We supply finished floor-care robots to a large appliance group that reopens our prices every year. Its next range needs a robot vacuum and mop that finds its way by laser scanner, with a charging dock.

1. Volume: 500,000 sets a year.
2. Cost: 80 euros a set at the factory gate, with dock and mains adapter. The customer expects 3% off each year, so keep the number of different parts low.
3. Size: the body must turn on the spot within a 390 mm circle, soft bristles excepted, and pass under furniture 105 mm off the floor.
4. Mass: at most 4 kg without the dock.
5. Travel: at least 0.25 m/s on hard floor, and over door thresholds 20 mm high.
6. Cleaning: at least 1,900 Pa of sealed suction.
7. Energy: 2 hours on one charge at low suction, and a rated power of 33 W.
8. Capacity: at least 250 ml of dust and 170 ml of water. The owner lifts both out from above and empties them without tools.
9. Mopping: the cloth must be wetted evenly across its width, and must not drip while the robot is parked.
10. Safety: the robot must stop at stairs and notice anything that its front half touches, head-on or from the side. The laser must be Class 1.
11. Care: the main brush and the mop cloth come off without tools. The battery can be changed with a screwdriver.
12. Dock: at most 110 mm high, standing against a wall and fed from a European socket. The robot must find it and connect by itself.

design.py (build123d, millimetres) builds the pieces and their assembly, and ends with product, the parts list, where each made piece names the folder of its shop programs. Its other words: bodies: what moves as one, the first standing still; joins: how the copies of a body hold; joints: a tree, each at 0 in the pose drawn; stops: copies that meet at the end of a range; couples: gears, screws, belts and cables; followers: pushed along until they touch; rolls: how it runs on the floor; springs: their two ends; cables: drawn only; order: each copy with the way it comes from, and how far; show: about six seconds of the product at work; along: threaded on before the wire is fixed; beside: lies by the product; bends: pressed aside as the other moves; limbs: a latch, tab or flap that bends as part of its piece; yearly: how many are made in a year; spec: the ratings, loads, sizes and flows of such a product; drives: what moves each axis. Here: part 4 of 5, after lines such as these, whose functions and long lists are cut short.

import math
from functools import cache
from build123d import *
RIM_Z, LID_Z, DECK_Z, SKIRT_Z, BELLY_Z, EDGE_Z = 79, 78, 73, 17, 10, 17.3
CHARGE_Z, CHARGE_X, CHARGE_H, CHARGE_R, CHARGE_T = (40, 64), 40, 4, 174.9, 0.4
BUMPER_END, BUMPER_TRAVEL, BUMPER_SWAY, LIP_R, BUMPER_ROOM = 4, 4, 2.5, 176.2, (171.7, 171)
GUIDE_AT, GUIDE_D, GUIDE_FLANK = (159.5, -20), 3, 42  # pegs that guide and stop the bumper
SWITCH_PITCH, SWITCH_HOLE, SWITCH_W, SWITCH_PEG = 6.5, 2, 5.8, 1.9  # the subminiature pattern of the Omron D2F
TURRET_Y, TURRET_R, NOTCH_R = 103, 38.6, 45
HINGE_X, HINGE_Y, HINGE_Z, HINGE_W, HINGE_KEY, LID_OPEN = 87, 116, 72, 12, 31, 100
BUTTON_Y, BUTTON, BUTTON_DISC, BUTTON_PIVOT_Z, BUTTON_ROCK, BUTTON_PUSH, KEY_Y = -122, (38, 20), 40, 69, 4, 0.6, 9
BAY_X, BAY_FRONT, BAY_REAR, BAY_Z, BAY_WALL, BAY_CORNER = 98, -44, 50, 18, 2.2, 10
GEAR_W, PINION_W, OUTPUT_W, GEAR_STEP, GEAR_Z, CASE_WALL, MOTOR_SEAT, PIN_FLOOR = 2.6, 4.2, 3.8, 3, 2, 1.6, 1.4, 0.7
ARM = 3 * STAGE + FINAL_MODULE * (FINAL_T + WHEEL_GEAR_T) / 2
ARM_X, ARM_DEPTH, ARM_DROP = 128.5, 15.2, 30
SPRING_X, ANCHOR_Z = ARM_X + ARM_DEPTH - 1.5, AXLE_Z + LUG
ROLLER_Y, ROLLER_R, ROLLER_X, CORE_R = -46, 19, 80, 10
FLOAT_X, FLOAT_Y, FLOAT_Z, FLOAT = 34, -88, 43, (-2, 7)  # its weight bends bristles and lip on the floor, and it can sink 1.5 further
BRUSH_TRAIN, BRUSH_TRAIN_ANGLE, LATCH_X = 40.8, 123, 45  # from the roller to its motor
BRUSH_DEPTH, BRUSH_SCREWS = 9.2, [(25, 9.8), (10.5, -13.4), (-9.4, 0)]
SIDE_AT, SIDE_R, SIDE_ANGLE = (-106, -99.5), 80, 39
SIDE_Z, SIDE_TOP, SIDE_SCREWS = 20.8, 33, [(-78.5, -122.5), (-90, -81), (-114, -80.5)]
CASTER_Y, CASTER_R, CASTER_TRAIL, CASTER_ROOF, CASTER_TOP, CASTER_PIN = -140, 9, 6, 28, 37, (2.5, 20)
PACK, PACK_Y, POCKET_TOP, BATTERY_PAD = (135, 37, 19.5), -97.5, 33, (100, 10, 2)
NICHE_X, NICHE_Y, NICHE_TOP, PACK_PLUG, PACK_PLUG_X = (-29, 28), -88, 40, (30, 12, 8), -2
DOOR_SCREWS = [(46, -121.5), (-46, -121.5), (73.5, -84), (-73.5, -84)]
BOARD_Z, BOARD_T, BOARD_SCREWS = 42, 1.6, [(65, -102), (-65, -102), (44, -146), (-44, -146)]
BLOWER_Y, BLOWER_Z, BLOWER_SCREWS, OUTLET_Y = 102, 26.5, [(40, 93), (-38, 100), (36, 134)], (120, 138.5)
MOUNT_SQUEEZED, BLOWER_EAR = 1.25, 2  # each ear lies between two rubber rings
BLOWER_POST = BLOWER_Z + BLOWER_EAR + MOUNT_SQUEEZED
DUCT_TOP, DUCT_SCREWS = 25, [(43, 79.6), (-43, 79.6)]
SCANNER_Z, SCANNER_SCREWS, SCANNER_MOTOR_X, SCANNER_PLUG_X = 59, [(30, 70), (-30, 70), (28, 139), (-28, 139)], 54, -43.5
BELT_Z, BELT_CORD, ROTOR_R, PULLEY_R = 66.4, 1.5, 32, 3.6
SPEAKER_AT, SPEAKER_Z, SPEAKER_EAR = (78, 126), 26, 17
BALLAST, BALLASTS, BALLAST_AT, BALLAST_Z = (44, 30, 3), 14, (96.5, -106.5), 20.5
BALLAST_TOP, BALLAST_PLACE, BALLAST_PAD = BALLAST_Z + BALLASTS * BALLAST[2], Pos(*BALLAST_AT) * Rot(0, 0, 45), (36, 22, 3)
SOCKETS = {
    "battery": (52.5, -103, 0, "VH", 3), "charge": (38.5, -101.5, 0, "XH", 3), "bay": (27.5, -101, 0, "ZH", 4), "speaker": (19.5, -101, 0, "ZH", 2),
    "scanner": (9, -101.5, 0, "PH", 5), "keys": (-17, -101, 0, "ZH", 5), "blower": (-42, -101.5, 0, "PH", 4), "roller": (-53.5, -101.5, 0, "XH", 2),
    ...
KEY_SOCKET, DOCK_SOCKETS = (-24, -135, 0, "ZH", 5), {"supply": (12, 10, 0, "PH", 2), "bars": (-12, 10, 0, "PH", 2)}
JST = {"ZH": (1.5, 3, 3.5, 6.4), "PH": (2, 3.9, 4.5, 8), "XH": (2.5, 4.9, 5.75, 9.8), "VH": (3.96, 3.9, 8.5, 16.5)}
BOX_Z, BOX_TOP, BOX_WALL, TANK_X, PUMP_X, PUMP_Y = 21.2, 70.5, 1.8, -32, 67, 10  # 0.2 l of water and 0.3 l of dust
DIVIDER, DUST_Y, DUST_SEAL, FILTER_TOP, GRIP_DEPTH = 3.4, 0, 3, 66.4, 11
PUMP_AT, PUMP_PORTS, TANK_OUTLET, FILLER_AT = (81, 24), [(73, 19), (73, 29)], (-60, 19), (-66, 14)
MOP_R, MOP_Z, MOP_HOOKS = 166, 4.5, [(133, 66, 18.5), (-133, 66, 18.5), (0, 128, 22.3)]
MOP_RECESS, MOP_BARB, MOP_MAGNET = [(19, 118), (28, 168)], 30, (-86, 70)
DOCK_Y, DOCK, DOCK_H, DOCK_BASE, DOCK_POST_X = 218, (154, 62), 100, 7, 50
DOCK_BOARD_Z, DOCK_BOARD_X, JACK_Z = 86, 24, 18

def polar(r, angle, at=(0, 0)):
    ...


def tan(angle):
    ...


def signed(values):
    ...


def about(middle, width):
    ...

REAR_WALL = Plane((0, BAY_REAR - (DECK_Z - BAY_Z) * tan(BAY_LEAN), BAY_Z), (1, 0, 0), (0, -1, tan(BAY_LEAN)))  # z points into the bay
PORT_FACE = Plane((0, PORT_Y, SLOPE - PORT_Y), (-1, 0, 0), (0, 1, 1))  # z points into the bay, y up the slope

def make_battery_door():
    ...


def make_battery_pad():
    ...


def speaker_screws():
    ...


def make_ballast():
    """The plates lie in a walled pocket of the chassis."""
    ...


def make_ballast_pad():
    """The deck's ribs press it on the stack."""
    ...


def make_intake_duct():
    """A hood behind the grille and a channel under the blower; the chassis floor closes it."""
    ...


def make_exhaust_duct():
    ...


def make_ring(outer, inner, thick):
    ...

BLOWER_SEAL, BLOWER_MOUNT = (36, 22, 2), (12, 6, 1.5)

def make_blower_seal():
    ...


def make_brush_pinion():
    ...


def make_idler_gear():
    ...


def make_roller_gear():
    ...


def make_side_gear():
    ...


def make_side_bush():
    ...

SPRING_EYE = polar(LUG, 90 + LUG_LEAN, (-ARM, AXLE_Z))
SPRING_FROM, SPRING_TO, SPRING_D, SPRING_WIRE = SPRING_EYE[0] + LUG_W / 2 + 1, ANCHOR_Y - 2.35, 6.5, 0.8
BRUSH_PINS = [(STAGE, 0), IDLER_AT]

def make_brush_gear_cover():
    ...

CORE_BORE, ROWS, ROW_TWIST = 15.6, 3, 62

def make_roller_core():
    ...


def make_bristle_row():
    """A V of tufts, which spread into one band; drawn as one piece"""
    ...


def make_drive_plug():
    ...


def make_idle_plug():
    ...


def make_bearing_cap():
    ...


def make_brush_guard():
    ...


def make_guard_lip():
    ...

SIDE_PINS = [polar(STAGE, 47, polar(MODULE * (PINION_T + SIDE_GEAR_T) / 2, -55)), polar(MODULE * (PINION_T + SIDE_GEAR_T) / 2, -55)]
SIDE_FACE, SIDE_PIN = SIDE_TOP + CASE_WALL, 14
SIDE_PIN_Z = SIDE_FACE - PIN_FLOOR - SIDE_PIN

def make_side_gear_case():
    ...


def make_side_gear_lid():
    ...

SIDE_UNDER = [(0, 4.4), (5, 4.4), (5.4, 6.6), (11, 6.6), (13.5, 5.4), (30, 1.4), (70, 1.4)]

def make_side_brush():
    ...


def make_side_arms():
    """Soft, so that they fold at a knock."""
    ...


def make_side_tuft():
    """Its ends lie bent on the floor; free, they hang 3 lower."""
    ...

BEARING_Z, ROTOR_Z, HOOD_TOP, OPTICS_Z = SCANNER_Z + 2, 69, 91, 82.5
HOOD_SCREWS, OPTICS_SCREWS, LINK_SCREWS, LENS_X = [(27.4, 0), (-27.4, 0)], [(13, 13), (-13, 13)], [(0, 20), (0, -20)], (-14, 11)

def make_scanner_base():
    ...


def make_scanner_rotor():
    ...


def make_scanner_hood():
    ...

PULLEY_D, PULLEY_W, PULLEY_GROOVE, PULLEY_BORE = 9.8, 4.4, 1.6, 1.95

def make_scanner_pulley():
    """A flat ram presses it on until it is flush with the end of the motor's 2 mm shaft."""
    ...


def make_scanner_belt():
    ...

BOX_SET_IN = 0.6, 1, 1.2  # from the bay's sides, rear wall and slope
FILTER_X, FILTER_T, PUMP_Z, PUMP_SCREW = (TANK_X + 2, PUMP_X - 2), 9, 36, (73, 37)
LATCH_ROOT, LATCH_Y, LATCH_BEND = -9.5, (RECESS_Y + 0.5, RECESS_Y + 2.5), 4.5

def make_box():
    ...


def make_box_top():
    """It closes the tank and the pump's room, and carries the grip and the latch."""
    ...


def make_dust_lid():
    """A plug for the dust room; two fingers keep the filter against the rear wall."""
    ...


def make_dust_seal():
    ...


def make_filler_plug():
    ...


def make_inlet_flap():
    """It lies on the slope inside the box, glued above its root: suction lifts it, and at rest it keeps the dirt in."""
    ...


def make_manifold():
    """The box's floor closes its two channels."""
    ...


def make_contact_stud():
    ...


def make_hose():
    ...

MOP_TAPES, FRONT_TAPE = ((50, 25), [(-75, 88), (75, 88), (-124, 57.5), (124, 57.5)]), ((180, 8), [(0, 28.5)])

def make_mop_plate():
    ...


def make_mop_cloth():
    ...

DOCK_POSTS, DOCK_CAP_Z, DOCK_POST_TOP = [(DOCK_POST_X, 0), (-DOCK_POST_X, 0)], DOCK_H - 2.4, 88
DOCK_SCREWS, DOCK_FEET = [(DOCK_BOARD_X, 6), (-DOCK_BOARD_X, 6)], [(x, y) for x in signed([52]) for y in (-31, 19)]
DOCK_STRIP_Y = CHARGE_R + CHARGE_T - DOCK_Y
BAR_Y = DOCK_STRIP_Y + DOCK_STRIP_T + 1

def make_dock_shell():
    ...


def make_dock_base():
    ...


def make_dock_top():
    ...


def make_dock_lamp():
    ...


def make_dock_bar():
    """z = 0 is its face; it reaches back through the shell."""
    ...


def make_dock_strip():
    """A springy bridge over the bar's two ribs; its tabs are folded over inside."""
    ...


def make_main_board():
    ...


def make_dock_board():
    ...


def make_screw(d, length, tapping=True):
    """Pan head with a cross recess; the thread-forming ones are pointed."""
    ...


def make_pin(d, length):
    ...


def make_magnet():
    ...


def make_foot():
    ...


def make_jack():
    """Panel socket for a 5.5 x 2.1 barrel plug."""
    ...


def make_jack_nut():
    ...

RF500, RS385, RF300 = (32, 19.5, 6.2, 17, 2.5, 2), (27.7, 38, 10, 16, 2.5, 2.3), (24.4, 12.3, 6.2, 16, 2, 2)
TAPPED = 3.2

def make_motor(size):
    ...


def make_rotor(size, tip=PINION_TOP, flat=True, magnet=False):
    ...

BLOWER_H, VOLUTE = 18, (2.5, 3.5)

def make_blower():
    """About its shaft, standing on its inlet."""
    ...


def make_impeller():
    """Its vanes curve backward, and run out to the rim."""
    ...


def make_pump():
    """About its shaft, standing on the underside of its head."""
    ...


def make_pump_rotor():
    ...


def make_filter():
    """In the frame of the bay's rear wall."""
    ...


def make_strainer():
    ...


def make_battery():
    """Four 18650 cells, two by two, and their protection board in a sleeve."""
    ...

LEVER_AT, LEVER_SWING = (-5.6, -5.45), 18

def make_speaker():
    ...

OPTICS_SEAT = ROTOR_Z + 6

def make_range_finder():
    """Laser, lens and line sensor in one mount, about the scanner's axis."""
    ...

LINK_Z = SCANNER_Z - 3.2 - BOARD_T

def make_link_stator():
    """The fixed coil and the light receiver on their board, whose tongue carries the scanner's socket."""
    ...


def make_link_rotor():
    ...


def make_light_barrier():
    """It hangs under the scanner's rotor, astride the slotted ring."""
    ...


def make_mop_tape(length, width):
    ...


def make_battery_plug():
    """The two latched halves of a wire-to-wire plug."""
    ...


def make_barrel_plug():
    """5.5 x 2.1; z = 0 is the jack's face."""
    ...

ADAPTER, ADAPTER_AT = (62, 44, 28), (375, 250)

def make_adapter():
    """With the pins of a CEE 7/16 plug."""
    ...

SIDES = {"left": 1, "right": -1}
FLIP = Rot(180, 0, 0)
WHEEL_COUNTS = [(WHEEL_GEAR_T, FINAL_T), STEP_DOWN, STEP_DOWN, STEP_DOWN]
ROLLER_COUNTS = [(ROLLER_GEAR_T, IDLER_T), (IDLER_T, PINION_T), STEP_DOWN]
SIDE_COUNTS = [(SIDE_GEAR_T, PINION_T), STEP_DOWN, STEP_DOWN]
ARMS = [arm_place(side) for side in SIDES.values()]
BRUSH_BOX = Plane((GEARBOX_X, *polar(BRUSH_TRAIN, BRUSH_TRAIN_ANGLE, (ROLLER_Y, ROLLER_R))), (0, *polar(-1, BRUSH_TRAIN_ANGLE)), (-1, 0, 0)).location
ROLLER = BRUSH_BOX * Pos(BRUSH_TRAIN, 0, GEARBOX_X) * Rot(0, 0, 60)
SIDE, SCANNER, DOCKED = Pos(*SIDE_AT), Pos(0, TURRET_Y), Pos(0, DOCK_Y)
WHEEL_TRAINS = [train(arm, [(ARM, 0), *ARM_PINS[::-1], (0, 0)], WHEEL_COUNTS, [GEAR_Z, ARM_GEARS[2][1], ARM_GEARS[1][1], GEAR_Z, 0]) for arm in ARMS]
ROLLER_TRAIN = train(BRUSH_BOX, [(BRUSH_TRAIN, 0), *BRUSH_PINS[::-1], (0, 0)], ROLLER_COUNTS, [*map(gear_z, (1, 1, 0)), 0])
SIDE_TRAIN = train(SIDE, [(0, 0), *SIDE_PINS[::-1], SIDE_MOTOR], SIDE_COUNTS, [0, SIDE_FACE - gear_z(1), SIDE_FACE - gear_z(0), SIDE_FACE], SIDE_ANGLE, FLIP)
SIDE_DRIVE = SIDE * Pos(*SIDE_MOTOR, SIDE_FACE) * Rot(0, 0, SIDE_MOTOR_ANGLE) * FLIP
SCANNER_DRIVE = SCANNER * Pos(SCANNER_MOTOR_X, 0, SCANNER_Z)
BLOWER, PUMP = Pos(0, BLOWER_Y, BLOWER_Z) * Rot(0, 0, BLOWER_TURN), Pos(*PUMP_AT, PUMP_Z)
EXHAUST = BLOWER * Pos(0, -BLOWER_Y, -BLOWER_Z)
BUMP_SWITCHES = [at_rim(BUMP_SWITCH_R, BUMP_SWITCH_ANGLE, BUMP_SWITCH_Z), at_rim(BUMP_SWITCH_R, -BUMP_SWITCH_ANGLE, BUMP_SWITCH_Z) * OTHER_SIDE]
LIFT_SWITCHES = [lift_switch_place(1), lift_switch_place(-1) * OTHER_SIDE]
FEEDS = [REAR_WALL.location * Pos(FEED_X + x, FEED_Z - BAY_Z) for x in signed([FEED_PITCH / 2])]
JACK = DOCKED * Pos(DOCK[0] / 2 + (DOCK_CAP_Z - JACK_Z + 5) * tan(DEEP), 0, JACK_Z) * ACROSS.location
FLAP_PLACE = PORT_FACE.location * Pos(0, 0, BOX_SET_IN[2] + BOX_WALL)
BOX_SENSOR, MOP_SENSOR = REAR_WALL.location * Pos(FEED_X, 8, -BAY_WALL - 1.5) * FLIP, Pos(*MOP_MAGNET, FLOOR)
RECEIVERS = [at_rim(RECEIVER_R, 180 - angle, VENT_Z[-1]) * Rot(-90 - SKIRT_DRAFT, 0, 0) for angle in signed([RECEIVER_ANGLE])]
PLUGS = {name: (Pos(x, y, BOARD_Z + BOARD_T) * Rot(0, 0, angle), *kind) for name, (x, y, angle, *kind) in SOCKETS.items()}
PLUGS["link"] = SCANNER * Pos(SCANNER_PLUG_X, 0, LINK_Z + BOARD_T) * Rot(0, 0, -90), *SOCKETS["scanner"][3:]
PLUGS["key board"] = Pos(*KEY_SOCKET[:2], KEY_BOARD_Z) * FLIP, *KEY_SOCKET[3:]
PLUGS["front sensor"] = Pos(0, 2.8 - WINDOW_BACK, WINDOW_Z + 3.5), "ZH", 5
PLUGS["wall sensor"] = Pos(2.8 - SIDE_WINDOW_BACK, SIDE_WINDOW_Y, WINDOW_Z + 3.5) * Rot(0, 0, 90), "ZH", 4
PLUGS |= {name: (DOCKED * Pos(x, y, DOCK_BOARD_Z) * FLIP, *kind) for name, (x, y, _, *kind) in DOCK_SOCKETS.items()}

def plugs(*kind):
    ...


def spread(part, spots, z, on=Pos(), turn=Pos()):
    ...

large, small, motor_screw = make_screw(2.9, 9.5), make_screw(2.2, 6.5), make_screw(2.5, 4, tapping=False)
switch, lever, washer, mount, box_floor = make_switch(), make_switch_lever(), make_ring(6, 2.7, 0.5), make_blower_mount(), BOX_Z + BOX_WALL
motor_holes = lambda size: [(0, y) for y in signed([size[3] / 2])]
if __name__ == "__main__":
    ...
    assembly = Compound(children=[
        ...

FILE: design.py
        BRUSH_BOX * make_brush_gear_cover(),  # Brush gear cover-1
        *spread(small, BRUSH_SCREWS, BRUSH_DEPTH + 1.8, BRUSH_BOX),  # Brush cover screw
        BRUSH_BOX * make_motor(RS385),  # Roller motor-1
        ROLLER_TRAIN[3] * make_rotor(RS385),  # Roller motor rotor-1
        *spread(motor_screw, motor_holes(RS385), MOTOR_SEAT, BRUSH_BOX),  # Roller motor screw
        *spread(make_pin(2, 10), BRUSH_PINS, PIN_FLOOR, BRUSH_BOX),  # Brush gear pin
        ROLLER_TRAIN[3] * make_brush_pinion(),  # Brush pinion-1
        ROLLER_TRAIN[1] * make_idler_gear(),  # Idler gear-1
        ROLLER_TRAIN[0] * make_roller_gear(),  # Roller gear-1
        BRUSH_BOX * Pos(BRUSH_TRAIN, 0, -1) * make_ring(21, 15, 5),  # Roller bearing outer ring-1
        BRUSH_BOX * Pos(BRUSH_TRAIN, 0, -1) * make_ring(14.9, 12, 5),  # Roller bearing inner ring-1
        ROLLER * make_roller_core(),  # Roller core-1
        *[ROLLER * Rot(0, 0, 360 / ROWS * k) * make_bristle_row() for k in range(ROWS)],  # Bristle row
        ROLLER * Pos(0, 0, ROLLER_X) * make_drive_plug(),  # Drive plug-1
        ROLLER * FLIP * Pos(0, 0, ROLLER_X) * make_idle_plug(),  # Idle plug-1
        ROLLER * FLIP * Pos(0, 0, 0.5 - ROLLER_X) * make_pin(5, 170),  # Roller shaft-1
        ROLLER * FLIP * Pos(0, 0, ROLLER_X + 2.5) * make_bearing_cap(),  # Bearing cap-1
        Pos() * make_brush_guard(),  # Brush guard-1
        Pos(0, ROLLER_Y) * make_guard_lip(),  # Guard lip-1
        SIDE * make_side_gear_case(),  # Side gear case-1
        SIDE * make_side_gear_lid(),  # Side gear lid-1
        *spread(large, SIDE_SCREWS, SIDE_FACE),  # Side gearbox screw
        SIDE_DRIVE * make_motor(RF500),  # Side brush motor-1
        SIDE_TRAIN[3] * make_rotor(RF500),  # Side brush motor rotor-1
        *spread(motor_screw, motor_holes(RF500), MOTOR_SEAT, SIDE_DRIVE),  # Side motor screw
        *spread(make_pin(2, SIDE_PIN), SIDE_PINS, SIDE_PIN_Z, SIDE),  # Side gear pin
        SIDE_TRAIN[0] * make_side_gear(),  # Side gear-1
        SIDE * Pos(0, 0, SIDE_Z + CASE_WALL - 8) * make_side_bush(),  # Side bush-1
        SIDE_TRAIN[0] * make_side_brush(),  # Side brush-1
        SIDE_TRAIN[0] * make_side_arms(),  # Side arms-1
        *[SIDE_TRAIN[0] * Rot(0, 0, 120 * k) * make_side_tuft() for k in range(3)],  # Side tuft
        SIDE * Pos(0, 0, SIDE_UNDER[0][1]) * FLIP * small,  # Side brush screw-1
        SCANNER * make_scanner_base(),  # Scanner base-1
        *spread(small, SCANNER_SCREWS, BEARING_Z),  # Scanner screw
        SCANNER * Pos(0, 0, BEARING_Z) * make_ring(32, 23.9, 7),  # Scanner bearing outer ring-1
        SCANNER * Pos(0, 0, BEARING_Z) * make_ring(23.8, 20, 7),  # Scanner bearing inner ring-1
        SCANNER * make_scanner_rotor(),  # Scanner rotor-1
        SCANNER * make_scanner_hood(),  # Scanner hood-1
        *spread(small, HOOD_SCREWS, ROTOR_Z, SCANNER, FLIP),  # Hood screw
        SCANNER * make_range_finder(),  # Range finder-1
        *spread(small, OPTICS_SCREWS, OPTICS_SEAT + 1.6, SCANNER),  # Range finder screw
        SCANNER * make_link_stator(),  # Link stator-1
        SCANNER * make_link_rotor(),  # Link rotor-1
        *spread(small, LINK_SCREWS, LINK_Z, SCANNER, FLIP),  # Link screw
        SCANNER * make_light_barrier(),  # Angle encoder-1
        SCANNER_DRIVE * make_motor(RF300),  # Scanner motor-1
        SCANNER_DRIVE * make_rotor(RF300, BELT_Z + PULLEY_W / 2 - SCANNER_Z, flat=False),  # Scanner motor rotor-1
        *spread(make_screw(2, 4, tapping=False), motor_holes(RF300), BEARING_Z - SCANNER_Z, SCANNER_DRIVE),  # Scanner motor screw
        SCANNER * Pos(SCANNER_MOTOR_X, 0, BELT_Z + PULLEY_W / 2) * FLIP * make_scanner_pulley(),  # Scanner pulley-1
        SCANNER * Pos(0, 0, BELT_Z) * make_scanner_belt(),  # Scanner belt-1
        Pos() * make_intake_duct(),  # Intake duct-1
        *spread(large, DUCT_SCREWS, DUCT_TOP),  # Duct screw
        Pos(0, BLOWER_Y, DUCT_TOP) * make_blower_seal(),  # Blower seal-1
        *spread(mount, BLOWER_SCREWS, BLOWER_Z - BLOWER_MOUNT[2]) + spread(mount, BLOWER_SCREWS, BLOWER_Z + BLOWER_EAR),  # Blower mount
        BLOWER * make_blower(),  # Blower-1
        BLOWER * make_impeller(),  # Blower impeller-1

        *spread(make_ring(9, 3.2, 0.8), BLOWER_SCREWS, BLOWER_POST),  # Blower washer
        *spread(large, BLOWER_SCREWS, BLOWER_POST + 0.8),  # Blower screw
        EXHAUST * make_exhaust_duct(),  # Exhaust duct-1
        Pos(*SPEAKER_AT, SPEAKER_Z) * make_speaker(),  # Speaker-1
        *spread(small, speaker_screws(), SPEAKER_Z + 1.5),  # Speaker screw
        *[BALLAST_PLACE * Pos(0, 0, BALLAST_Z + BALLAST[2] * k) * make_ballast() for k in range(BALLASTS)],  # Ballast
        BALLAST_PLACE * Pos(0, 0, BALLAST_TOP) * make_ballast_pad(),  # Ballast pad-1
        Pos(0, 0, BOARD_Z) * make_main_board(),  # Main board-1
        *spread(large, BOARD_SCREWS, BOARD_Z + BOARD_T),  # Board screw
        *plugs("PH", 2),  # Plug 2-way
        *plugs("PH", 4),  # Plug 4-way
        *plugs("PH", 5),  # Plug 5-way
        *plugs("PH", 6),  # Plug 6-way
        *plugs("PH", 7),  # Plug 7-way
        *plugs("VH", 3),  # Plug VH 3-way
        *plugs("XH", 2),  # Plug XH 2-way
        *plugs("XH", 3),  # Plug XH 3-way
        *plugs("ZH", 2),  # Plug ZH 2-way
        *plugs("ZH", 3),  # Plug ZH 3-way
        *plugs("ZH", 4),  # Plug ZH 4-way
        *plugs("ZH", 5),  # Plug ZH 5-way
        *plugs("ZH", 6),  # Plug ZH 6-way
        Pos(PACK_PLUG_X, NICHE_Y, BELLY_Z + 2 + PACK[2]) * make_battery_plug(),  # Battery plug-1
        Pos(0, PACK_Y, BELLY_Z + 2) * make_battery(),  # Battery-1
        Pos(0, PACK_Y - 4, POCKET_TOP - 2) * make_battery_pad(),  # Battery pad-1
        Pos() * make_battery_door(),  # Battery door-1
        *spread(small, DOOR_SCREWS, BELLY_Z + 0.8, turn=FLIP),  # Door screw
        Pos() * make_box(),  # Box-1
        Pos() * make_box_top(),  # Box top-1
        Pos() * make_dust_lid(),  # Dust lid-1
        Pos(0, 0, BOX_TOP - DUST_SEAL) * make_dust_seal(),  # Dust seal-1
        Pos() * make_manifold(),  # Manifold-1
        REAR_WALL.location * make_filter(),  # Filter-1
        FLAP_PLACE * make_inlet_flap(),  # Inlet flap-1
        BOX_SENSOR * FLIP * Pos(0, 0, BAY_WALL + 1.5 + BOX_SET_IN[1] + BOX_WALL) * make_magnet(),  # Box magnet-1
        Pos(*FILLER_AT, BOX_TOP) * make_filler_plug(),  # Filler plug-1
        Pos(*TANK_OUTLET, box_floor) * make_strainer(),  # Strainer-1
        PUMP * make_pump(),  # Pump-1
        PUMP * make_pump_rotor(),  # Pump rotor-1
        Pos(*PUMP_SCREW, PUMP_Z + 2) * small,  # Pump screw-1
        *spread(make_hose(), PUMP_PORTS, PUMP_Z - 12),  # Hose
        *[place * Pos(0, 0, BOX_SET_IN[1]) * FLIP * make_contact_stud() for place in FEEDS],  # Contact stud
        Pos() * make_mop_plate(),  # Mop plate-1
        *spread(make_mop_tape(*MOP_TAPES[0]), MOP_TAPES[1], MOP_Z - 0.5),  # Mop tape
        *spread(make_mop_tape(*FRONT_TAPE[0]), FRONT_TAPE[1], MOP_Z - 0.5),  # Front tape
        Pos(*MOP_MAGNET, MOP_Z + 2.5) * make_magnet(),  # Mop magnet-1
        Pos() * make_mop_cloth(),  # Mop cloth-1
        DOCKED * make_dock_base(),  # Dock base-1
        DOCKED * make_dock_shell(),  # Dock shell-1
        DOCKED * make_dock_top(),  # Dock top-1
        DOCKED * Pos(0, 2, DOCK_H - 10) * make_dock_lamp(),  # Dock lamp-1
        *[DOCKED * Pos(0, BAR_Y, z) * Rot(90, 0, 0) * make_dock_bar() for z in CHARGE_Z],  # Dock bar
        *[DOCKED * Pos(0, DOCK_STRIP_Y, z) * Rot(-90, 0, 0) * make_dock_strip() for z in CHARGE_Z],  # Dock strip
        DOCKED * Pos(0, 0, DOCK_BOARD_Z) * make_dock_board(),  # Dock board-1
        *spread(small, DOCK_SCREWS, DOCK_BOARD_Z, DOCKED, FLIP),  # Dock board screw
        *spread(large, DOCK_POSTS, DOCK_POST_TOP - 1.8, DOCKED, FLIP),  # Dock screw
        *spread(make_foot(), DOCK_FEET, 2, DOCKED),  # Dock foot
        JACK * make_jack(),  # Jack-1
        JACK * Pos(0, 0, -7.3) * Rot(0, 0, 30) * make_jack_nut(),  # Jack nut-1
        JACK * Pos(0, 0, 2) * make_barrel_plug(),  # Barrel plug-1
        Pos(*ADAPTER_AT) * make_adapter(),  # Adapter-1
    ])


# ---------------------------------------------------------------- product

WHITE, BLACK, GREY, ORANGE = "white plastic", "black plastic", "dark grey plastic", "#e8601c plastic"
MADE = {
    ("ABS", WHITE): "Chassis, Cleaning tool, Grille, Contact block, Left wheel housing, Right wheel housing, Caster fork, Brush frame, Brush guard, Brush gear case, "
                    "Brush gear cover, Side gear case, Side gear lid, Intake duct, Exhaust duct, Dock base, Dock top, Dock bar",
    ("PC-ABS", WHITE): "Top shell, Rear cover, Lid, Lid liner, Hinge arm, Button, Bumper, Bumper strip, Turret cover",  # one resin outside, so that the whites match
    ("ABS V0", WHITE): "Battery door",
    ("ABS", GREY): "Mop plate, Box top, Manifold",
    ("PA6", GREY): "Wheel hub",
    ("ABS", "#9fb4c0 plastic"): "Box, Dust lid",
    ("ABS", BLACK): "Scanner base, Scanner rotor",
    ("ABS", "#d8401e plastic"): "Scanner hood",
    ("ABS", ORANGE): "Roller core, Drive plug, Idle plug",
    ("PC", BLACK): "Front window, Side window, Dock shell",  # dyed to pass infrared
    ("PC", "clear"): "Dock lamp",
    ("acetal (POM)", WHITE): "Left gear case, Right gear case, Gear cover, Motor cap, First gear, Compound gear, Last gear, Wheel gear, Roller gear, Side gear, Pivot cap",
    ("acetal (POM)", BLACK): "Caster roller, Scanner pulley",
    ("acetal (POM)", ORANGE): "Bearing cap",
    ("PA6", WHITE): "Pinion, Brush pinion, Idler gear, Side brush",
    ("TPU", "black rubber"): "Tyre",
    ("TPU", WHITE): "Side arms",
    ("silicone", "black rubber"): "Inlet duct, Filler plug",
    ("rubber EPDM", "black rubber"): "Guard lip, Blower mount, Grille gasket, Inlet flap",
    ("foam", "black foam"): "Duct gasket, Dust seal, Blower seal, Battery pad, Ballast pad",
    ("fabric", "#8f979e fabric"): "Mop cloth",
    ("sintered bronze", "bronze"): "Bush, Side bush",
    ("cold-heading steel C10C", "zinc steel"): "Wheel axle, Caster stem",
    ("mild steel S235", "zinc steel"): "Ballast",
    ("stainless spring steel 301", "stainless steel"): "Bumper spring, Tool blade",
    ("spring steel", "steel"): "Wheel spring",
    ("phosphor bronze", "nickel"): "Charging strip, Dock strip",
    ("brass C260", "nickel"): "Contact stud",
    ("FR4", "green plastic"): "Main board, Key board, Dock board",
}
STANDARD = {
    "TAPPING 2.9x9.5": "Shell screw, Housing screw, Side gearbox screw, Duct screw, Blower screw, Board screw, Dock screw",
    "TAPPING 2.2x6.5": "Cover screw, Strip screw, Gear cover screw, Anchor screw, Pivot screw, Brush cover screw, Side brush screw, Scanner screw, Hood screw, Speaker screw, "
                       "Door screw, Pump screw, Dock board screw, Bay screw, Key board screw, Range finder screw, Link screw, Spring screw, Motor cap screw",
    "TAPPING 2x10": "Switch screw", "ISO7089 M2.5": "Key board washer, Anchor washer",
    "ISO7045 M2.5x4": "Wheel motor screw, Roller motor screw, Side motor screw",  # the motors' screws carry a locking patch
    "ISO7045 M2x4": "Scanner motor screw",
    "ISO2338 2x10": "Brush gear pin", "ISO2338 2x14": "Side gear pin", "ISO2338 2x16": "Wheel gear pin", "ISO2338 3x22": "Hinge pin",
    "ISO2338 2.5x20": "Caster pin", "MAGNET 5x2": "Box magnet, Mop magnet",
    "BEARING 6801": "Roller bearing outer ring, Roller bearing inner ring",
    "BEARING 6804": "Scanner bearing outer ring, Scanner bearing inner ring",
    "DIN6799 3.2": "Caster clip", "FOOT 10x2": "Dock foot", "JACK 5.5x2.1": "Jack", "ISO4035 M8x1": "Jack nut",
}


def unit(name, **parts):
    """A bought unit; each of its parts has a material, a finish and grams."""
    return {part.replace("_", " "): {"bought": name, "material": material, "finish": finish, "grams": grams} for part, (material, finish, grams) in parts.items()}


PIECES = {name: {"folder": name.lower().replace(" ", "_"), "material": material, "finish": finish} for (material, finish), names in MADE.items()
          for name in names.split(", ")}
PIECES |= {name: {"bought": size} for size, names in STANDARD.items() for name in names.split(", ")}
for bought in (
    unit("DC motor RF-500TB 12 V 4 W 5600 rpm with Hall encoder and suppression capacitor", Wheel_motor=("steel", "zinc steel", 33),
         Wheel_motor_rotor=("steel", "steel", 16)),
    unit("DC motor RF-500TB 12 V 3 W 5600 rpm with suppression capacitor", Side_brush_motor=("steel", "zinc steel", 30), Side_brush_motor_rotor=("steel", "steel", 15)),
    unit("DC motor RS-385 14.4 V 10 W 11000 rpm with suppression capacitor", Roller_motor=("steel", "zinc steel", 48), Roller_motor_rotor=("steel", "steel", 27)),
    unit("DC motor RF-300 5 V 0.5 W 2500 rpm with suppression capacitor", Scanner_motor=("steel", "zinc steel", 15), Scanner_motor_rotor=("steel", "steel", 7)),
    unit("brushless blower motor 14.4 V 20 W 20000 rpm 2100 Pa with driver and Hall encoder", Blower=("PBT", BLACK, 120), Blower_impeller=("PBT", BLACK, 45)),
    unit("peristaltic pump 5 V 0.6 W with gear motor", Pump=("POM", WHITE, 16), Pump_rotor=("POM", WHITE, 6)),
    unit("lithium-ion battery pack 4S 14.8 V 3.2 Ah 47.36 Wh with protection and thermistor", Battery=("PVC", "#2f6fc0 plastic", 210)),
    unit("laser range finder 5 V 8 m, class 1", Range_finder=("PC", BLACK, 25)),
    unit("inductive slip ring 5 V with optical data link", Link_stator=("FR4", "green plastic", 7), Link_rotor=("copper", "copper", 3)),
    unit("slotted optical encoder 5 V", Angle_encoder=("PC", BLACK, 0.3)),
    unit("infrared cliff sensor 3.3 V", Cliff_sensor=("PC", "#3a3f45 plastic", 3)),
    unit("infrared obstacle sensor with 38 kHz dock receiver 3.3 V", Front_sensor=("PC", BLACK, 3)),
    unit("38 kHz infrared dock receiver 3.3 V", Dock_receiver=("PC", BLACK, 0.8)),
    unit("Hall sensor 3 to 5 V with open-drain output", Box_sensor=("FR4", "green plastic", 0.3), Mop_sensor=("FR4", "green plastic", 0.3)),
    unit("latching wire-to-wire plug and socket, 3-way, 10 A", Battery_plug=("PA66", BLACK, 3)),
    unit("infrared wall sensor 3.3 V", Wall_sensor=("PC", BLACK, 1.5)),
    unit("subminiature lever microswitch 30 V 0.1 A", Bumper_switch=("PBT", BLACK, 0.6), Bumper_switch_lever=("stainless steel", "stainless steel", 0.1),
         Lift_switch=("PBT", BLACK, 0.6), Lift_switch_lever=("stainless steel", "stainless steel", 0.1)),
    unit("soft tact switch 6 x 6 x 5, 0.3 mm travel, 24 V 50 mA", Key_switch=("PBT", BLACK, 0.2), Key_dome=("silicone", "grey rubber", 0.05)),
    unit("spring contact pin 2 mm, 12 V 1 A", Spring_pin=("brass", "gold", 0.2)),
    unit("speaker 28 mm 8 ohm 1 W", Speaker=("steel", BLACK, 7)),
    unit("HEPA filter 95 x 43 x 9 with foam gasket", Filter=("PP", WHITE, 14)),
    unit("suction strainer 9 x 9", Strainer=("PP", WHITE, 0.4)),
    unit("silicone hose 3 x 5", Hose=("silicone", "white rubber", 0.2)),
    unit("hook and loop tape 25 x 50", Mop_tape=("fabric", "white fabric", 0.5)),
    unit("hook and loop tape 8 x 180", Front_tape=("fabric", "white fabric", 0.6)),
    unit("round belt 1.5 x 230", Scanner_belt=("rubber", "black rubber", 0.5)),
    unit("nylon bristle tufts with anchors", Bristle_row=("nylon bristles", BLACK, 3)),
    unit("nylon bristle tuft", Side_tuft=("nylon bristles", "#55585c plastic", 0.4)),
    unit("nylon bristle insert", Tool_bristles=("nylon bristles", WHITE, 0.6)),
    unit("pin 3 x 10, knurled at one end", Pivot_pin=("steel", "zinc steel", 0.55)),  # the knurl isn't drawn
    unit("ground shaft 5 h6 x 170", Roller_shaft=("stainless steel", "stainless steel", 26)),
    unit("wide washer ISO 7093 3.2 x 9 x 0.8", Blower_washer=("steel", "zinc steel", 0.35)),
    unit("PTFE thrust washer 4.3 x 9 x 0.5", Caster_washer=("PTFE", WHITE, 0.05)),
    unit("mains adapter 20 V 1.2 A with barrel plug 5.5 x 2.1", Adapter=("PC", WHITE, 85), Barrel_plug=("PVC", WHITE, 4)),
):
    PIECES |= bought


def plug_piece(series, ways):
    return f"Plug {ways}-way" if series == "PH" else f"Plug {series} {ways}-way"


# A lead's plug and the board's socket are drawn as one piece
PIECES |= {plug_piece(series, ways): {"bought": f"JST {series} {ways}-way plug and socket", "material": "PA66", "finish": "#efe9d8 plastic",
                                      "grams": round(0.04 * ways * JST[series][0] ** 2, 2)} for _, series, ways in PLUGS.values()}
for name, (_, _, _, pitch, screw, _) in {"Wheel motor": RF500, "Side brush motor": RF500, "Roller motor": RS385, "Scanner motor": RF300}.items():
    PIECES[name]["threads"] = [{"male": False, "d": screw, "pitch": {2: 0.4, 2.5: 0.45}[screw], "from": [0, y, 0], "to": [0, y, -TAPPED]} for y in signed([pitch / 2])]
for name in ("Bumper spring", "Dock strip", "Side tuft", "Bristle row"):
    PIECES[name]["flexible"] = True
for name in ("Charging strip", "Dock strip"):
    PIECES[name]["set"] = True
PIECES["Hose"]["tube"] = 5


def copies(text):
    """'Lid, Hinge arm 1-2, Bush 5' gives Lid-1, Hinge arm-1, Hinge arm-2 and Bush-5."""
    names = []
    for entry in text.split(", "):
        name, _, numbers = entry.rpartition(" ") if entry[-1].isdigit() else (entry, "", "1")
        first, _, last = numbers.partition("-")
        names += [f"{name}-{k}" for k in range(int(first), int(last or first) + 1)]
    return names


def plug(name):
    kind = PLUGS[name][1:]
    return f"{plug_piece(*kind)} {[other for other in PLUGS if PLUGS[other][1:] == kind].index(name) + 1}"


def nth(count, k):
    """The numbers of the k-th side's copies."""
    return f"{count * (k - 1) + 1}-{count * k}"


def spot(place, *offset):
    return [round(v, 3) for v in (place * Pos(*offset)).position]


def way(place, *vector):
    return [round(v, 4) for v in (place * Pos(*vector)).position - place.position]


UP, DOWN, LEFT, RIGHT, FRONT, REAR = [0, 0, 1], [0, 0, -1], [1, 0, 0], [-1, 0, 0], [0, -1, 0], [0, 1, 0]
SENSOR_PLUGS = {"front sensor": "Front sensor", "wall sensor": "Wall sensor"}
BODIES = {
    "frame": "Chassis",
    "lid": "Lid, Lid liner, Hinge arm 1-2, Hinge pin 1-2",
    "bumper": "Bumper, Bumper strip, Strip screw 1-8, Front window, Side window, Front sensor, Wall sensor, " + ", ".join(map(plug, SENSOR_PLUGS)),
    "button": "Button",
    "caster": "Caster fork, Caster stem, Caster washer, Caster clip, Caster pin",
    "caster roller": "Caster roller",
    "brush frame": "Brush frame, Pivot pin 1-2, Brush gear case, Brush gear cover, Brush cover screw 1-3, Roller motor, Roller motor screw 1-2, Brush gear pin 1-2, "
                   "Roller bearing outer ring, Bearing cap, Bush 5, Brush guard, Guard lip",
    "roller": "Roller core, Bristle row 1-3, Drive plug, Idle plug, Roller shaft, Roller gear, Roller bearing inner ring",
    "side brush": "Side gear, Side brush, Side arms, Side tuft 1-3, Side brush screw",
    "scanner": "Scanner rotor, Scanner hood, Hood screw 1-2, Range finder, Range finder screw 1-2, Link rotor, Angle encoder, Scanner bearing inner ring",
    "scanner rotor": "Scanner motor rotor, Scanner pulley",
    "blower": "Blower impeller",
    "box": "Box, Box top, Dust lid, Dust seal, Manifold, Filter, Filler plug, Strainer, Pump, Pump screw, Hose 1-2, Contact stud 1-2, Inlet flap, Box magnet",
    "pump": "Pump rotor",
}


def hinge(name, on, at, axis, **more):
    return {"name": name, "type": "hinge", "on": on, "moves": name, "at": list(at), "axis": axis, **more}


JOINTS = [
    hinge("lid", "frame", (0, HINGE_Y, HINGE_Z), RIGHT, range=[0, LID_OPEN], holds_by="hand"),
    {"name": "button", "type": "turn-slide", "on": "frame", "moves": "button", "at": [0, BUTTON_Y, BUTTON_PIVOT_Z], "axis": DOWN, "about": LEFT,
     "range": {"slide": [0, BUTTON_PUSH], "turn": [-BUTTON_ROCK, BUTTON_ROCK]}, "holds_by": "hand"},
    # struck at a flank, the bumper slides aside along the slanted fronts of its guide slots and trips that side's switch; only its straight stroke is listed
    {"name": "bumper", "type": "slide", "on": "frame", "moves": "bumper", "at": [0, GUIDE_AT[1], EDGE_Z], "axis": REAR, "range": [0, BUMPER_TRAVEL]},
    {"name": "box", "type": "slide", "on": "frame", "moves": "box", "at": [0, 0, BAY_Z], "axis": UP, "range": [0, 70], "after": {"lid": LID_OPEN, "latch": LATCH_BEND},
     "comes_out": True, "holds_by": "hand"},
    hinge("caster", "frame", (0, CASTER_Y, CASTER_ROOF), UP),
    hinge("caster roller", "caster", (0, CASTER_Y + CASTER_TRAIL, CASTER_R), LEFT),
    hinge("brush frame", "frame", (0, FLOAT_Y, FLOAT_Z), LEFT, range=list(FLOAT), lifted=True, holds_by="load"),
    hinge("roller", "brush frame", (0, ROLLER_Y, ROLLER_R), LEFT),  # its bristles sweep rearward, up the guard's lip
    hinge("side brush", "frame", (*SIDE_AT, SIDE_Z), UP),
    hinge("scanner", "frame", (0, TURRET_Y, BEARING_Z + 3.5), UP),
    hinge("scanner rotor", "frame", spot(SCANNER_DRIVE), UP),
    hinge("blower", "frame", spot(BLOWER, 0, 0, BLOWER_H), UP),
    hinge("pump", "box", spot(PUMP, 0, 0, 10), UP),
]
STOPS = [("lid", 0, "Lid liner, Top shell"), ("lid", LID_OPEN, "Hinge arm, Top shell"), *[("button.turn", at, "Button, Key board") for at in signed([BUTTON_ROCK])],
         ("button.slide", 0, "Button, Top shell"), ("button.slide", BUTTON_PUSH, "Button, Key board"),
         ("bumper", 0, "Bumper strip, Chassis"), ("bumper", BUMPER_TRAVEL, "Bumper strip, Chassis"), ("box", 0, "Manifold, Top shell"),
         ("brush frame", FLOAT[0], "Brush frame, Chassis"), ("brush frame", FLOAT[1], "Brush frame, Top shell")]
COUPLES = [{"follows": "scanner rotor", "drive": "scanner", "between": copies("Scanner pulley, Scanner rotor"), "belt": "Scanner belt-1"}]
SPRINGS, FOLLOWERS = [], []
# Mop, guard, roller, filter, dust lid and filler plug come off by hand; they are listed with the body that carries them
JOINS = {
    "weld": [("Lid liner, Hinge arm 1-2", "Lid"), ("Grille, Contact block", "Top shell"), ("Brush gear case", "Brush frame"), ("Box top, Manifold", "Box"),
             ("Front window, Side window", "Bumper"), ("Drive plug, Idle plug", "Roller core"), ("Dock bar 1-2", "Dock shell")],  # ultrasonic
    "press": [("Spring pin 1-2", "Contact block"), ("Caster stem", "Caster fork"), ("Pivot pin 1-2", "Brush frame"),
              ("Brush gear pin 1-2", "Brush gear case"), ("Brush pinion", "Roller motor rotor"), ("Roller bearing inner ring", "Roller gear"),
              ("Drive plug, Idle plug", "Roller shaft"), ("Bush 5", "Bearing cap"), ("Side gear pin 1-2", "Side gear lid"), ("Side bush", "Side gear case"),
              ("Pinion 3", "Side brush motor rotor"), ("Scanner pulley", "Scanner motor rotor"), ("Exhaust duct", "Blower"),
              ("Contact stud 1-2, Strainer, Hose 1-2", "Box"), ("Hose 1-2", "Pump"),
              ("Barrel plug", "Jack")],  # held by the jack's contact spring
    "glue": [("Grille gasket", "Top shell"), ("Duct gasket", "Grille"), ("Dust seal", "Dust lid"), ("Tool bristles, Tool blade", "Cleaning tool"),
             ("Front sensor", "Front window"), ("Wall sensor", "Side window"), ("Bristle row 1-3", "Roller core"), ("Guard lip", "Brush guard"),
             ("Side tuft 1-3", "Side arms"), ("Link rotor, Angle encoder, Scanner bearing inner ring", "Scanner rotor"),
             ("Scanner bearing outer ring", "Scanner base"), ("Roller bearing outer ring", "Brush gear case"), ("Blower seal", "Intake duct"),
             ("Battery pad", "Chassis"), ("Ballast pad", f"Ballast {BALLASTS}"), ("Mop tape 1-4, Front tape, Mop magnet", "Mop plate"),
             ("Inlet flap, Box magnet", "Box"), ("Box sensor", "Contact block"), ("Mop sensor", "Chassis"), ("Dock receiver 1-2", "Top shell"),
             ("Dock lamp", "Dock top"), ("Dock foot 1-4", "Dock base")],
    "snap": [("Inlet duct, Rear cover", "Top shell"), ("Brush guard", "Brush frame"), ("Filler plug", "Box top"), ("Mop plate", "Chassis"),
             ("Caster clip", "Caster stem"), ("Caster pin", "Caster fork")],
    "solder": [(", ".join(map(plug, SOCKETS)), "Main board"), (f"Key switch 1-2, {plug('key board')}", "Key board"), (", ".join(map(plug, DOCK_SOCKETS)), "Dock board"),
               (plug("link"), "Link stator"), *[(plug(name), sensor) for name, sensor in SENSOR_PLUGS.items()]],
    "stake": [("Charging strip 1-2", "Top shell"), ("Dock strip 1", "Dock bar 1"), ("Dock strip 2", "Dock bar 2")],  # tabs folded over
    "rests": [("Cleaning tool", "Top shell"), ("Dust lid", "Box")],  # the dust lid's squeezed seal also grips the opening
    "sew": [("Mop tape 1-4, Front tape", "Mop cloth")],  # the tapes' hooks hold the cloth's loops, and let go for washing
    "overmould": [("Side arms", "Side brush")],
}


def gear_train(output, on, places, counts, gears, rotor):
    """A body, a hinge and a couple for each gear between an output and its motor."""
    names, axis = [output, *[f"{output} gear {k}" for k in range(1, len(counts))], f"{output} rotor"], next(j["axis"] for j in JOINTS if j["name"] == output)
    for k, (driven, driver) in enumerate(counts, 1):
        BODIES[names[k]] = gears[k] + (f", {rotor}" if k == len(counts) else "")
        JOINTS.append(hinge(names[k], on, spot(places[k]), axis))
        COUPLES.append({"follows": names[k], "drive": names[k - 1], "ratio": -driven / driver, "between": copies(f"{gears[k]}, {gears[k - 1]}")})


gear_train("roller", "brush frame", ROLLER_TRAIN, ROLLER_COUNTS, ["Roller gear", "Idler gear", "Compound gear 5", "Brush pinion"], "Roller motor rotor")
gear_train("side brush", "frame", SIDE_TRAIN, SIDE_COUNTS, ["Side gear", "Compound gear 3", "Compound gear 4", "Pinion 3"], "Side brush motor rotor")
for k, (hand, side) in enumerate(SIDES.items(), 1):
    case, housing, arm = f"{hand.title()} gear case", f"{hand.title()} wheel housing", f"{hand} arm"
    BODIES[arm] = (f"{case}, Gear cover {k}, Gear cover screw {nth(4, k)}, Wheel motor {k}, Motor cap {k}, Wheel motor screw {nth(2, k)}, "
                   f"Motor cap screw {nth(2, k)}, Wheel gear pin {nth(3, k)}, Bush {nth(2, k)}")
    BODIES[f"{hand} wheel"] = f"Wheel hub {k}, Tyre {k}, Wheel axle {k}, Wheel gear {k}"
    JOINTS += [hinge(arm, "frame", spot(ARMS[k - 1]), RIGHT, range=[0, ARM_DROP], lifted=True, holds_by="load"),
               hinge(f"{hand} wheel", arm, spot(ARMS[k - 1], ARM, 0), LEFT)]
    gear_train(f"{hand} wheel", arm, WHEEL_TRAINS[k - 1], WHEEL_COUNTS, [f"{gear} {k}" for gear in ("Wheel gear", "Last gear", "Compound gear", "First gear", "Pinion")],
               f"Wheel motor rotor {k}")
    STOPS += [(arm, 0, f"{case}, {housing}"), (arm, ARM_DROP, f"{case}, {housing}")]
    # the spring's hooks, in the lug's eye and round the post under its washer, aren't drawn
    SPRINGS.append({"copy": f"Wheel spring-{k}", "from": [arm, [side * SPRING_X, SPRING_FROM, SPRING_EYE[1]]],
                    "to": ["frame", [side * SPRING_X, SPRING_TO, SPRING_EYE[1]]]})
    JOINS["press"] += [(f"Hinge pin {k}", f"Hinge arm {k}"), (f"Wheel gear pin {nth(3, k)}, Bush {2 * k - 1}", case), (f"Bush {2 * k}", f"Gear cover {k}"),
                       (f"Pinion {k}", f"Wheel motor rotor {k}"), (f"Wheel gear {k}, Wheel hub {k}", f"Wheel axle {k}")]
    for kind, place, presser in (("bumper", BUMP_SWITCHES[k - 1], "Bumper"), ("lift", LIFT_SWITCHES[k - 1], case)):
        name, lever = f"{hand} {kind} switch", f"{kind.title()} switch lever {k}"
        BODIES[name] = lever
        JOINTS.append(hinge(name, "frame", spot(place, *LEVER_AT, SWITCH_W / 2), way(place, 0, 0, 1), range=[0, LEVER_SWING]))
        FOLLOWERS.append({"joint": name, "between": copies(f"{lever}, {presser}"), "toward": -1})
    JOINS["overmould"].append((f"Tyre {k}", f"Wheel hub {k}"))


# The top shell's leads are plugged in while it is held 80 above the chassis. The leads of scanner, bumper sensors and pack are laid in before it is closed,
# hang out of the deck, the front wall and the battery pocket, and are plugged to their units outside the body


def put(text, start=None, travel=30, **more):
    return {"put": [f"@{text[1:]}"] if text[0] == "@" else copies(text), **({"from": start, "travel": travel} if start else {}), **more}


def built(name, steps, start=None, travel=30, **more):
    """Built aside, then put in."""
    return [{"group": name, "steps": steps}, put(f"@{name}", start, travel, **more)]


def wheel_module(k, hand, side):
    out, back = [side, 0, 0], [-side, 0, 0]
    return [
        put(f"{hand.title()} gear case"), put(f"Bush {2 * k - 1}, Wheel gear pin {nth(3, k)}", out), put(f"Wheel motor {k}, Wheel motor rotor {k}", back),
        put(f"Wheel motor screw {nth(2, k)}, Pinion {k}", out), put(f"Motor cap {k}", back), put(f"Motor cap screw {nth(2, k)}", back), put(f"First gear {k}", out),
        *built(f"{hand} axle", [put(f"Wheel axle {k}"), put(f"Wheel gear {k}", out)], out, 40), put(f"Last gear {k}", out), put(f"Compound gear {k}", out),
        *built(f"{hand} cover", [put(f"Gear cover {k}"), put(f"Bush {2 * k}", back)], out), put(f"Gear cover screw {nth(4, k)}", out),
        *built(f"{hand} tyre", [put(f"Wheel hub {k}"), put(f"Tyre {k}", in_place="poured")], back),
    ]


BRUSH_MODULE = [
    put("Brush gear case"), put("Brush gear pin 1-2", RIGHT), put("Roller bearing outer ring, Roller bearing inner ring", RIGHT), put("Brush frame", LEFT),
    put("Roller motor, Roller motor rotor", path=[[8, 0, 0], [0, -5, 40]]),
    put("Roller motor screw 1-2, Brush pinion", RIGHT), put("Compound gear 5", RIGHT), put("Roller gear", RIGHT), put("Idler gear", RIGHT),
    put("Brush gear cover", RIGHT), put("Brush cover screw 1-3", RIGHT),
    put("Pivot pin 1", LEFT, 12), put("Pivot pin 2", RIGHT, 12),
]
SIDE_MODULE = [
    put("Side gear lid"), put("Side gear pin 1-2", DOWN), put("Side brush motor, Side brush motor rotor", UP), put("Side motor screw 1-2, Pinion 3", DOWN),
    put("Compound gear 4", DOWN), put("Compound gear 3", DOWN),
    *built("side case", [put("Side gear case"), put("Side bush", UP), put("Side gear", UP)], DOWN),
]
SCANNER_MODULE = [
    put("Scanner base"), put("Scanner bearing outer ring, Scanner bearing inner ring", UP), put("Scanner motor, Scanner motor rotor", DOWN),
    put("Scanner motor screw 1-2", UP), put("Scanner pulley", UP),
    *built("scanner head", [put("Scanner rotor"), put("Link rotor", UP), put("Angle encoder", DOWN), put("Range finder", UP), put("Range finder screw 1-2", UP),
                            put("Scanner hood", UP), put("Hood screw 1-2", DOWN)], UP),
    put("Scanner belt", in_place="wound"), *built("link", [put("Link stator"), put(plug("link"), UP)], DOWN), put("Link screw 1-2", DOWN),
]
INTO_BAY, BEHIND_BAY = way(REAR_WALL.location, 0, 0, 1), way(REAR_WALL.location, 0, 0, -1)
BOX_MODULE = [
    put("Box"), put("Manifold", DOWN), put("Contact stud 1-2", BEHIND_BAY), put("Box magnet", INTO_BAY, 6), put("Inlet flap", UP),
    put("Strainer, Hose 1-2", UP, 55), put("Pump, Pump rotor", UP, 45), put("Pump screw", UP, 45), put("Box top", UP),
    put("Filler plug", UP), put("Filter", way(REAR_WALL.location, 0, 1, 0), 55), *built("dust lid", [put("Dust lid"), put("Dust seal", DOWN)], UP),
]
TOP_MODULE = [
    put("Top shell"), put("Grille", BEHIND_BAY, 8), put("Grille gasket", INTO_BAY, 8), put("Duct gasket", BEHIND_BAY, 6),
    *built("contacts", [put("Contact block"), put("Spring pin 1-2", INTO_BAY), put("Box sensor", BEHIND_BAY)], BEHIND_BAY, 8),
    put("Inlet duct", way(PORT_FACE.location, 0, 0, 1), 15), put("Charging strip 1-2", REAR),
    *[put(f"Dock receiver {k}", way(place, 0, 0, 1), 8) for k, place in enumerate(RECEIVERS, 1)], put("Button", DOWN),
    *built("keys", [put("Key board"), put("Key switch 1, Key dome 1", UP), put("Key switch 2, Key dome 2", UP), put(plug("key board"), DOWN)], DOWN),
    put("Key board washer 1-2", DOWN), put("Key board screw 1-2", DOWN),
]
DOCK_MODULE = [
    put("Dock shell"), *[step for k in (1, 2) for step in built(f"bar {k}", [put(f"Dock bar {k}"), put(f"Dock strip {k}", FRONT)], FRONT)], put("Jack", LEFT),
    put("Jack nut", RIGHT, 12),
    *built("dock cap", [put("Dock top"), put("Dock lamp", DOWN), *built("beacon", [put("Dock board"), put(", ".join(map(plug, DOCK_SOCKETS)), DOWN)], DOWN),
                        put("Dock board screw 1-2", DOWN)], UP),
    put("Dock base", DOWN, 90), put("Dock screw 1-2", DOWN, 90), put("Dock foot 1-4", DOWN), put("Barrel plug", LEFT),
]
ORDER = [
    put("Chassis"),
    *built("caster", [put("Caster fork"), put("Caster stem", UP), put("Caster washer", UP)], DOWN, 40), put("Caster clip", RIGHT, 10),
    *built("caster wheel", [put("Caster roller"), put("Caster pin", LEFT)], DOWN),
    put("Cliff sensor 1-4, Mop sensor", UP, 60), *[put(f"Bumper switch {k}, Bumper switch lever {k}", UP) for k in (1, 2)], put("Bumper spring", UP, 45),
    put("Spring screw 1-2, Switch screw 1-2", UP),
    put("Intake duct", UP, 60), put("Duct screw 1-2, Blower seal, Blower mount 1-3", UP),
    *built("blower", [put("Blower, Blower impeller"), put("Exhaust duct", way(BLOWER, -1, 0, 0))], UP, 45),
    put("Blower mount 4-6", UP), put("Blower washer 1-3", UP), put("Blower screw 1-3", UP),
    put("Speaker", UP), put("Speaker screw 1-2", UP), *[put(f"Ballast {k + 1}", UP, 50) for k in range(BALLASTS)], put("Ballast pad", UP),
    *[step for k, (hand, side) in enumerate(SIDES.items(), 1) for step in built(f"{hand} wheel module", wheel_module(k, hand, side), UP, 70)],
    put("Left wheel housing, Right wheel housing", UP, 45), put("Housing screw 1-6", UP), *[put(f"Lift switch {k}, Lift switch lever {k}", UP) for k in (1, 2)],
    put("Wheel spring 1-2", UP), put("Anchor washer 1-2", UP), put("Anchor screw 1-2, Switch screw 3-4", UP),
    *built("side module", SIDE_MODULE, UP, 60), put("Side gearbox screw 1-3", UP), *built("brush module", BRUSH_MODULE, UP, 70), put("Pivot cap 1-2", UP),
    put("Pivot screw 1-4", UP),
    *built("board", [put("Main board"), put(", ".join(map(plug, SOCKETS)), UP)], UP),
    put("Board screw 1-4", UP),
    *built("top", TOP_MODULE, UP, 80), put("Shell screw 1-7, Bay screw 1-3", DOWN, 65),
    *built("scanner", SCANNER_MODULE, UP, 45), put("Scanner screw 1-4", UP), put("Turret cover", UP), put("Cover screw 1-4", UP),
    *built("box", BOX_MODULE, UP, 70), *built("tool", [put("Cleaning tool"), put("Tool bristles, Tool blade", DOWN)], UP),
    *built("lid", [put("Lid"), put("Lid liner", DOWN), put("Hinge arm 1-2", DOWN), put("Hinge pin 1", LEFT), put("Hinge pin 2", RIGHT)], UP, 40),
    put("Rear cover", UP),
    *built("bumper", [put("Bumper"), put("Front window", REAR), put("Side window", LEFT), put("Front sensor", REAR), put("Wall sensor", LEFT),
                      put(", ".join(map(plug, SENSOR_PLUGS)), UP, 8)], FRONT, 190),
    put("Bumper strip", DOWN), put("Strip screw 1-8", DOWN),
    put("Battery pad, Battery plug", DOWN), put("Battery", DOWN), put("Battery door", DOWN), put("Door screw 1-4", DOWN),
    *built("roller", [put("Roller core"), *[put(f"Bristle row {k + 1}", way(ROLLER, *polar(1, ROW_TWIST / 2 + 360 / ROWS * k), 0), 15) for k in range(ROWS)],
                      put("Drive plug", RIGHT), put("Idle plug", LEFT), put("Roller shaft", LEFT, 175),
                      *built("roller cap", [put("Bearing cap"), put("Bush 5", RIGHT)], LEFT)], path=[[6.2, 0, 0], [0, 0, -45]]),
    *built("guard", [put("Brush guard"), put("Guard lip", DOWN)], DOWN),
    *built("side brush", [put("Side brush"), put("Side arms", in_place="poured"), put("Side tuft 1-3", UP)], DOWN), put("Side brush screw", DOWN),
    *built("mop", [put("Mop plate"), put("Mop magnet", UP), put("Mop tape 1-4, Front tape", DOWN), put("Mop cloth", DOWN)], path=[[0, 5, 0], [0, 0, -25]]),
    *built("dock", DOCK_MODULE, REAR), put("Adapter", UP),
]

# Electrics.
# Rails: the pack gives 14.8 V (11.6 to 16.8) and 6.4 A at most, through 10 A plugs and an 8 A fuse, to a latching MOSFET switch: the power key or the controller turns
# it on, and off it leaves the pack only the charger's 40 uA. Behind it lie the four bridges, the blower and the converter; the converter, which the dock also feeds
# and so wakes a robot with a flat pack, gives 5 V, 2 A to the Linux module, the pump, the amplifier and, through a switch, the scanner; a regulator gives 3.3 V,
# 0.3 A to the controller and the sensors. The adapter gives 20 V, 1.2 A through the dock's board and its 2 A fuse, its two bars, the robot's two strips and an XH
# plug to a stand-alone charger: 0.8 A to 16.76 V, with pre-charge, cut-off and the pack's thermistor. The pack's plug lies in a niche of its pocket, and is drawn out with it.
# Wheel motors (limited to 0.71 A each, 0.6 N m): a DRV8870 each; motor, Hall encoder (five cores together) and lift switch share a 7-way plug. Roller (2.5 A peak,
# 3 A XH plug) and side brush (0.44 A): a DRV8870 and a 2-way plug each. Blower (1.4 A): its own driver, with supply, speed command and tachometer on a 4-way plug.
# Scanner motor and pump: a low-side MOSFET each, by the 5-way scanner lead, which has a plug at each end, and the bay's 4-way plug, which also serves the Hall
# sensor of the box. Range finder and angle encoder: 5 V through the link's coils, data by its light. Cliff sensors and bumper switches: controller inputs, a 6-way
# plug a side. Front sensor, its dock receiver and the wall sensor: a 6-way plug, and a plug on each sensor. Sensors on one plug share its supply, ground and lamp
# pins. Rear dock receivers: a 6-way plug. Hall sensor of the mop: a 3-way plug. Speaker: the amplifier, a 2-way plug. Keys and their lamps: a 5-way plug.
# Red cores are plus, and start on a motor's marked tab; black ones are the return. The lower bar and the lower strip are plus.
# There is no brake but the shorted bridges and no stop button: at either key, a lifted wheel or a missing box, the controller stops all drives.


def cable(d, finish, *points):
    """A lead along straight runs, rounded at each corner. A point is (x, y, z) on the frame, or (body, x, y, z)."""
    bodies, spots = zip(*[(p[0], Vector(*p[1:])) if len(p) == 4 else ("frame", Vector(*p)) for p in points])
    legs = [(b - a).normalized() for a, b in zip(spots, spots[1:])]
    through = [(bodies[0], spots[0], legs[0])]
    for body, corner, come, go in zip(bodies[1:], spots[1:], legs, legs[1:]):
        reach = max(3.3 * d * tan(come.get_angle(go) / 2), 1)
        through += [(body, corner - come * reach, come), (body, corner + go * reach, go)]
    through.append((bodies[-1], spots[-1], legs[-1]))
    return {"d": d, "finish": finish, "through": [[body, [round(v, 2) for v in at], [round(v, 3) for v in along]] for body, at, along in through]}

def ribbon(d, finishes, ends, *points, to):
    """Several cores: each leaves its own terminal by its points in ends, runs beside the others, and reaches its own pin by its points in to."""
    spots = [*[Vector(*p) for p in points], (Vector(*to[0][0]) + Vector(*to[-1][0])) / 2]
    legs = [(b - a).normalized() for a, b in zip(spots, spots[1:])]
    apart = Vector(*ends[0][-1][-3:]) - Vector(*ends[-1][-1][-3:])
    across = (apart - legs[0] * apart.dot(legs[0])).normalized() * d
    offsets = [across]
    for come, go in zip(legs, legs[1:]):
        mitre = across.dot(go) / (1 + come.dot(go))
        offsets.append(across - come * mitre)
        across -= (come + go) * mitre
    return [cable(d, finish, *end, *[tuple(at + offset * side) for at, offset in zip(spots, offsets)], *last)
            for finish, end, side, last in zip(finishes, ends, row(len(ends)), to)]


def row(count, pitch=1):
    return [((count - 1) / 2 - k) * pitch for k in range(count)]


def pin(name, number):
    """Where a pin lies along its plug."""
    _, series, ways = PLUGS[name]
    return -row(ways, JST[series][0])[number - 1]


def into(name, x=0, rise=7):
    """The last two points of a lead, x along its plug."""
    place, series, _ = PLUGS[name]
    return [spot(place, x, 0, JST[series][3] + z) for z in (rise, 0)]


def down_into(name, x, z):
    """The same, from a height."""
    return into(name, x, abs(z - into(name)[1][2]))


def onto(name, numbers, z):
    """The last points of cores that drop from a height, each to its pin."""
    return [down_into(name, pin(name, number), z) for number in numbers]


def on(body, place, *offsets):
    return [(body, *spot(place, *offset)) for offset in offsets]


def terminals(body, place, pitch, *offsets, count=2):
    """The first points of leads that lie a pitch apart along the place's x."""
    return [on(body, place * Pos(x, 0), *offsets) for x in row(count, pitch)]


def lane(k, name, number, side=1):
    """From the rear, over a wheel housing between tyre and fence, to a pin of a plug at the main board's rear edge."""
    aside, z = 1.3 * (k // 2), LANE_Z + 1.3 * (k % 2)
    end = down_into(name, pin(name, number), z)
    behind = [(end[0][0], -73 - aside, z)] if side > 0 else [(-98, -88 - aside, z), *([(end[0][0], -88 - aside, z)] if end[0][0] > 0 else [])]
    return [(side * (130.6 + aside), 46, z), (side * (130.6 + aside), -62, z), (side * 116, -73 - aside, z), *behind, *end]


def outer_lane(k, name, numbers, ends, *points):
    """Three cores from the rear, outside the right wheel's spring and round the side brush's motor, to a plug at the main board's front edge."""
    z, x = 58 + 2.4 * k, pin(name, numbers[1])
    plan = [(-149, 52), (-149, -62), (-143, -74), (-120, -90), (-110, -112), (-92, -128), (-66, -146.5), (-44, -152.5), (SOCKETS[name][0] + x - 7, -152.5)]
    return ribbon(0.7, THREE_CORE, ends, *points, *[(*at, z) for at in plan], to=onto(name, numbers, z))


RED, DARK, BLUE, PALE = "red plastic", "black plastic", "blue plastic", "white plastic"
POWER, SIGNAL, SENSOR = (RED, DARK), (BLUE, DARK), (RED, DARK, PALE, BLUE)
PACK_TOP, TAB, LANE_Z = BELLY_Z + 2 + PACK[2], (CHARGE_X - 2.5, 167.2), 61.9
ROUND_THE_REAR = lambda r, z: [(*polar(r, angle), z) for angle in (68, 54, 38)]
THREE_CORE, PLUG_ENDS, PLUG_Z = (RED, DARK, PALE), about(PACK_PLUG_X, PACK_PLUG[0]), PACK_TOP + 5.4
three_ends = lambda place, *offsets: terminals("frame", place, 0.8, *offsets, count=3)
sensor_ends = lambda name: [[("bumper", *at) for at in into(name, pin(name, k + 1), 4)[::-1]] for k in range(PLUGS[name][2])]
CABLES = [
    # the pack's own leads; those from the board lie in a loop over the niche, which lets pack and plug be drawn out of the pocket
    *[cable(1.5, finish, (PLUG_ENDS[0] - 7, NICHE_Y - y, PACK_TOP), (PLUG_ENDS[0] - 7, NICHE_Y - y, PLUG_Z), (PLUG_ENDS[0], NICHE_Y - y, PLUG_Z))
      for y, finish in zip(row(3, 2), (RED, PALE, DARK))],
    *[cable(1.5, finish, (PLUG_ENDS[1], NICHE_Y - y, PLUG_Z - 2), (21, NICHE_Y - y, PLUG_Z - 2), (21, NICHE_Y - y, 45), (-28, NICHE_Y - y, 45), (-28, NICHE_Y - y, 55.5),
            (top[0], NICHE_Y - y, 55.5), (top[0], NICHE_Y - y, top[2]), top, end)
      for k, (y, finish) in enumerate(zip(row(3, 2), (RED, PALE, DARK)), 1) for top, end in [down_into("battery", pin("battery", k), 66)]],
    cable(1.2, RED, (*TAB, CHARGE_Z[0]), (34, 165, 48), (36, 163.6, LANE_Z), *ROUND_THE_REAR(162, LANE_Z), *lane(6, "charge", 1)),
    cable(1.2, DARK, (*TAB, CHARGE_Z[1]), (39, 163, 63.2), *ROUND_THE_REAR(163.6, 63.2), *lane(7, "charge", 3)),
    *ribbon(1.4, POWER, terminals("brush frame", BRUSH_BOX, 0.6 * RS385[0], (0, 0, -RS385[1] - 2), (0, 0, -RS385[1] - 7.5))[::-1], (-41, -82, 58.4), (-46, -92, 59),
            to=onto("roller", (1, 2), 59.4)),
    *ribbon(1.2, POWER, terminals("frame", SIDE_DRIVE, 0.6 * RF500[0], (0, 0, -RF500[1] - 2), (0, 0, -RF500[1] - 7)), (-70, -120, 61.4),
            to=onto("side brush", (1, 2), 60.6)),
    # the keys' lead is folded to and fro, so that it reaches with the top shell lifted
    *ribbon(0.8, (*SENSOR, PALE), [into("keys", pin("keys", k + 1), 5)[::-1] for k in range(5)], (-17, -106, 55), (-17, -113, 55), (34, -113, 55), (34, -123, 55),
            (-24, -123, 55), to=onto("key board", (1, 2, 3, 4, 5), 55)),
    *[cable(1, finish, *into("link", pin("link", 5 - k), 3.7)[::-1], (-54, TURRET_Y + x, 67.5), (-66 + x / 2, 92, 59), (-68 + x / 2, 70 + x / 2, 57), (-110, 58 + x / 2, LANE_Z),
            *lane(k, "scanner", 5 - k, -1)) for k, (x, finish) in enumerate(zip(row(5, -2), (*SENSOR, RED)[::-1]))],
    *[cable(1.2, finish, (-17, BLOWER_Y + x, BLOWER_Z + 22), (-40, BLOWER_Y + x, BLOWER_Z + 22), (-72, 72 + x, 50), (-110, 65 + x, LANE_Z),
            *lane(5 + k, "blower", 4 - k, -1)) for k, (x, finish) in enumerate(zip(row(4, -1.3), SENSOR[::-1]))],
    # the leads of the bumper's sensors have a bight that lets it be held clear of the body
    *ribbon(0.8, (*SENSOR, PALE), sensor_ends("front sensor"), (0, -158, 63.9), (0, -128, 63.9), (0, -128, 55.4), to=onto("bumper", (1, 2, 3, 4, 6), 55.4)),
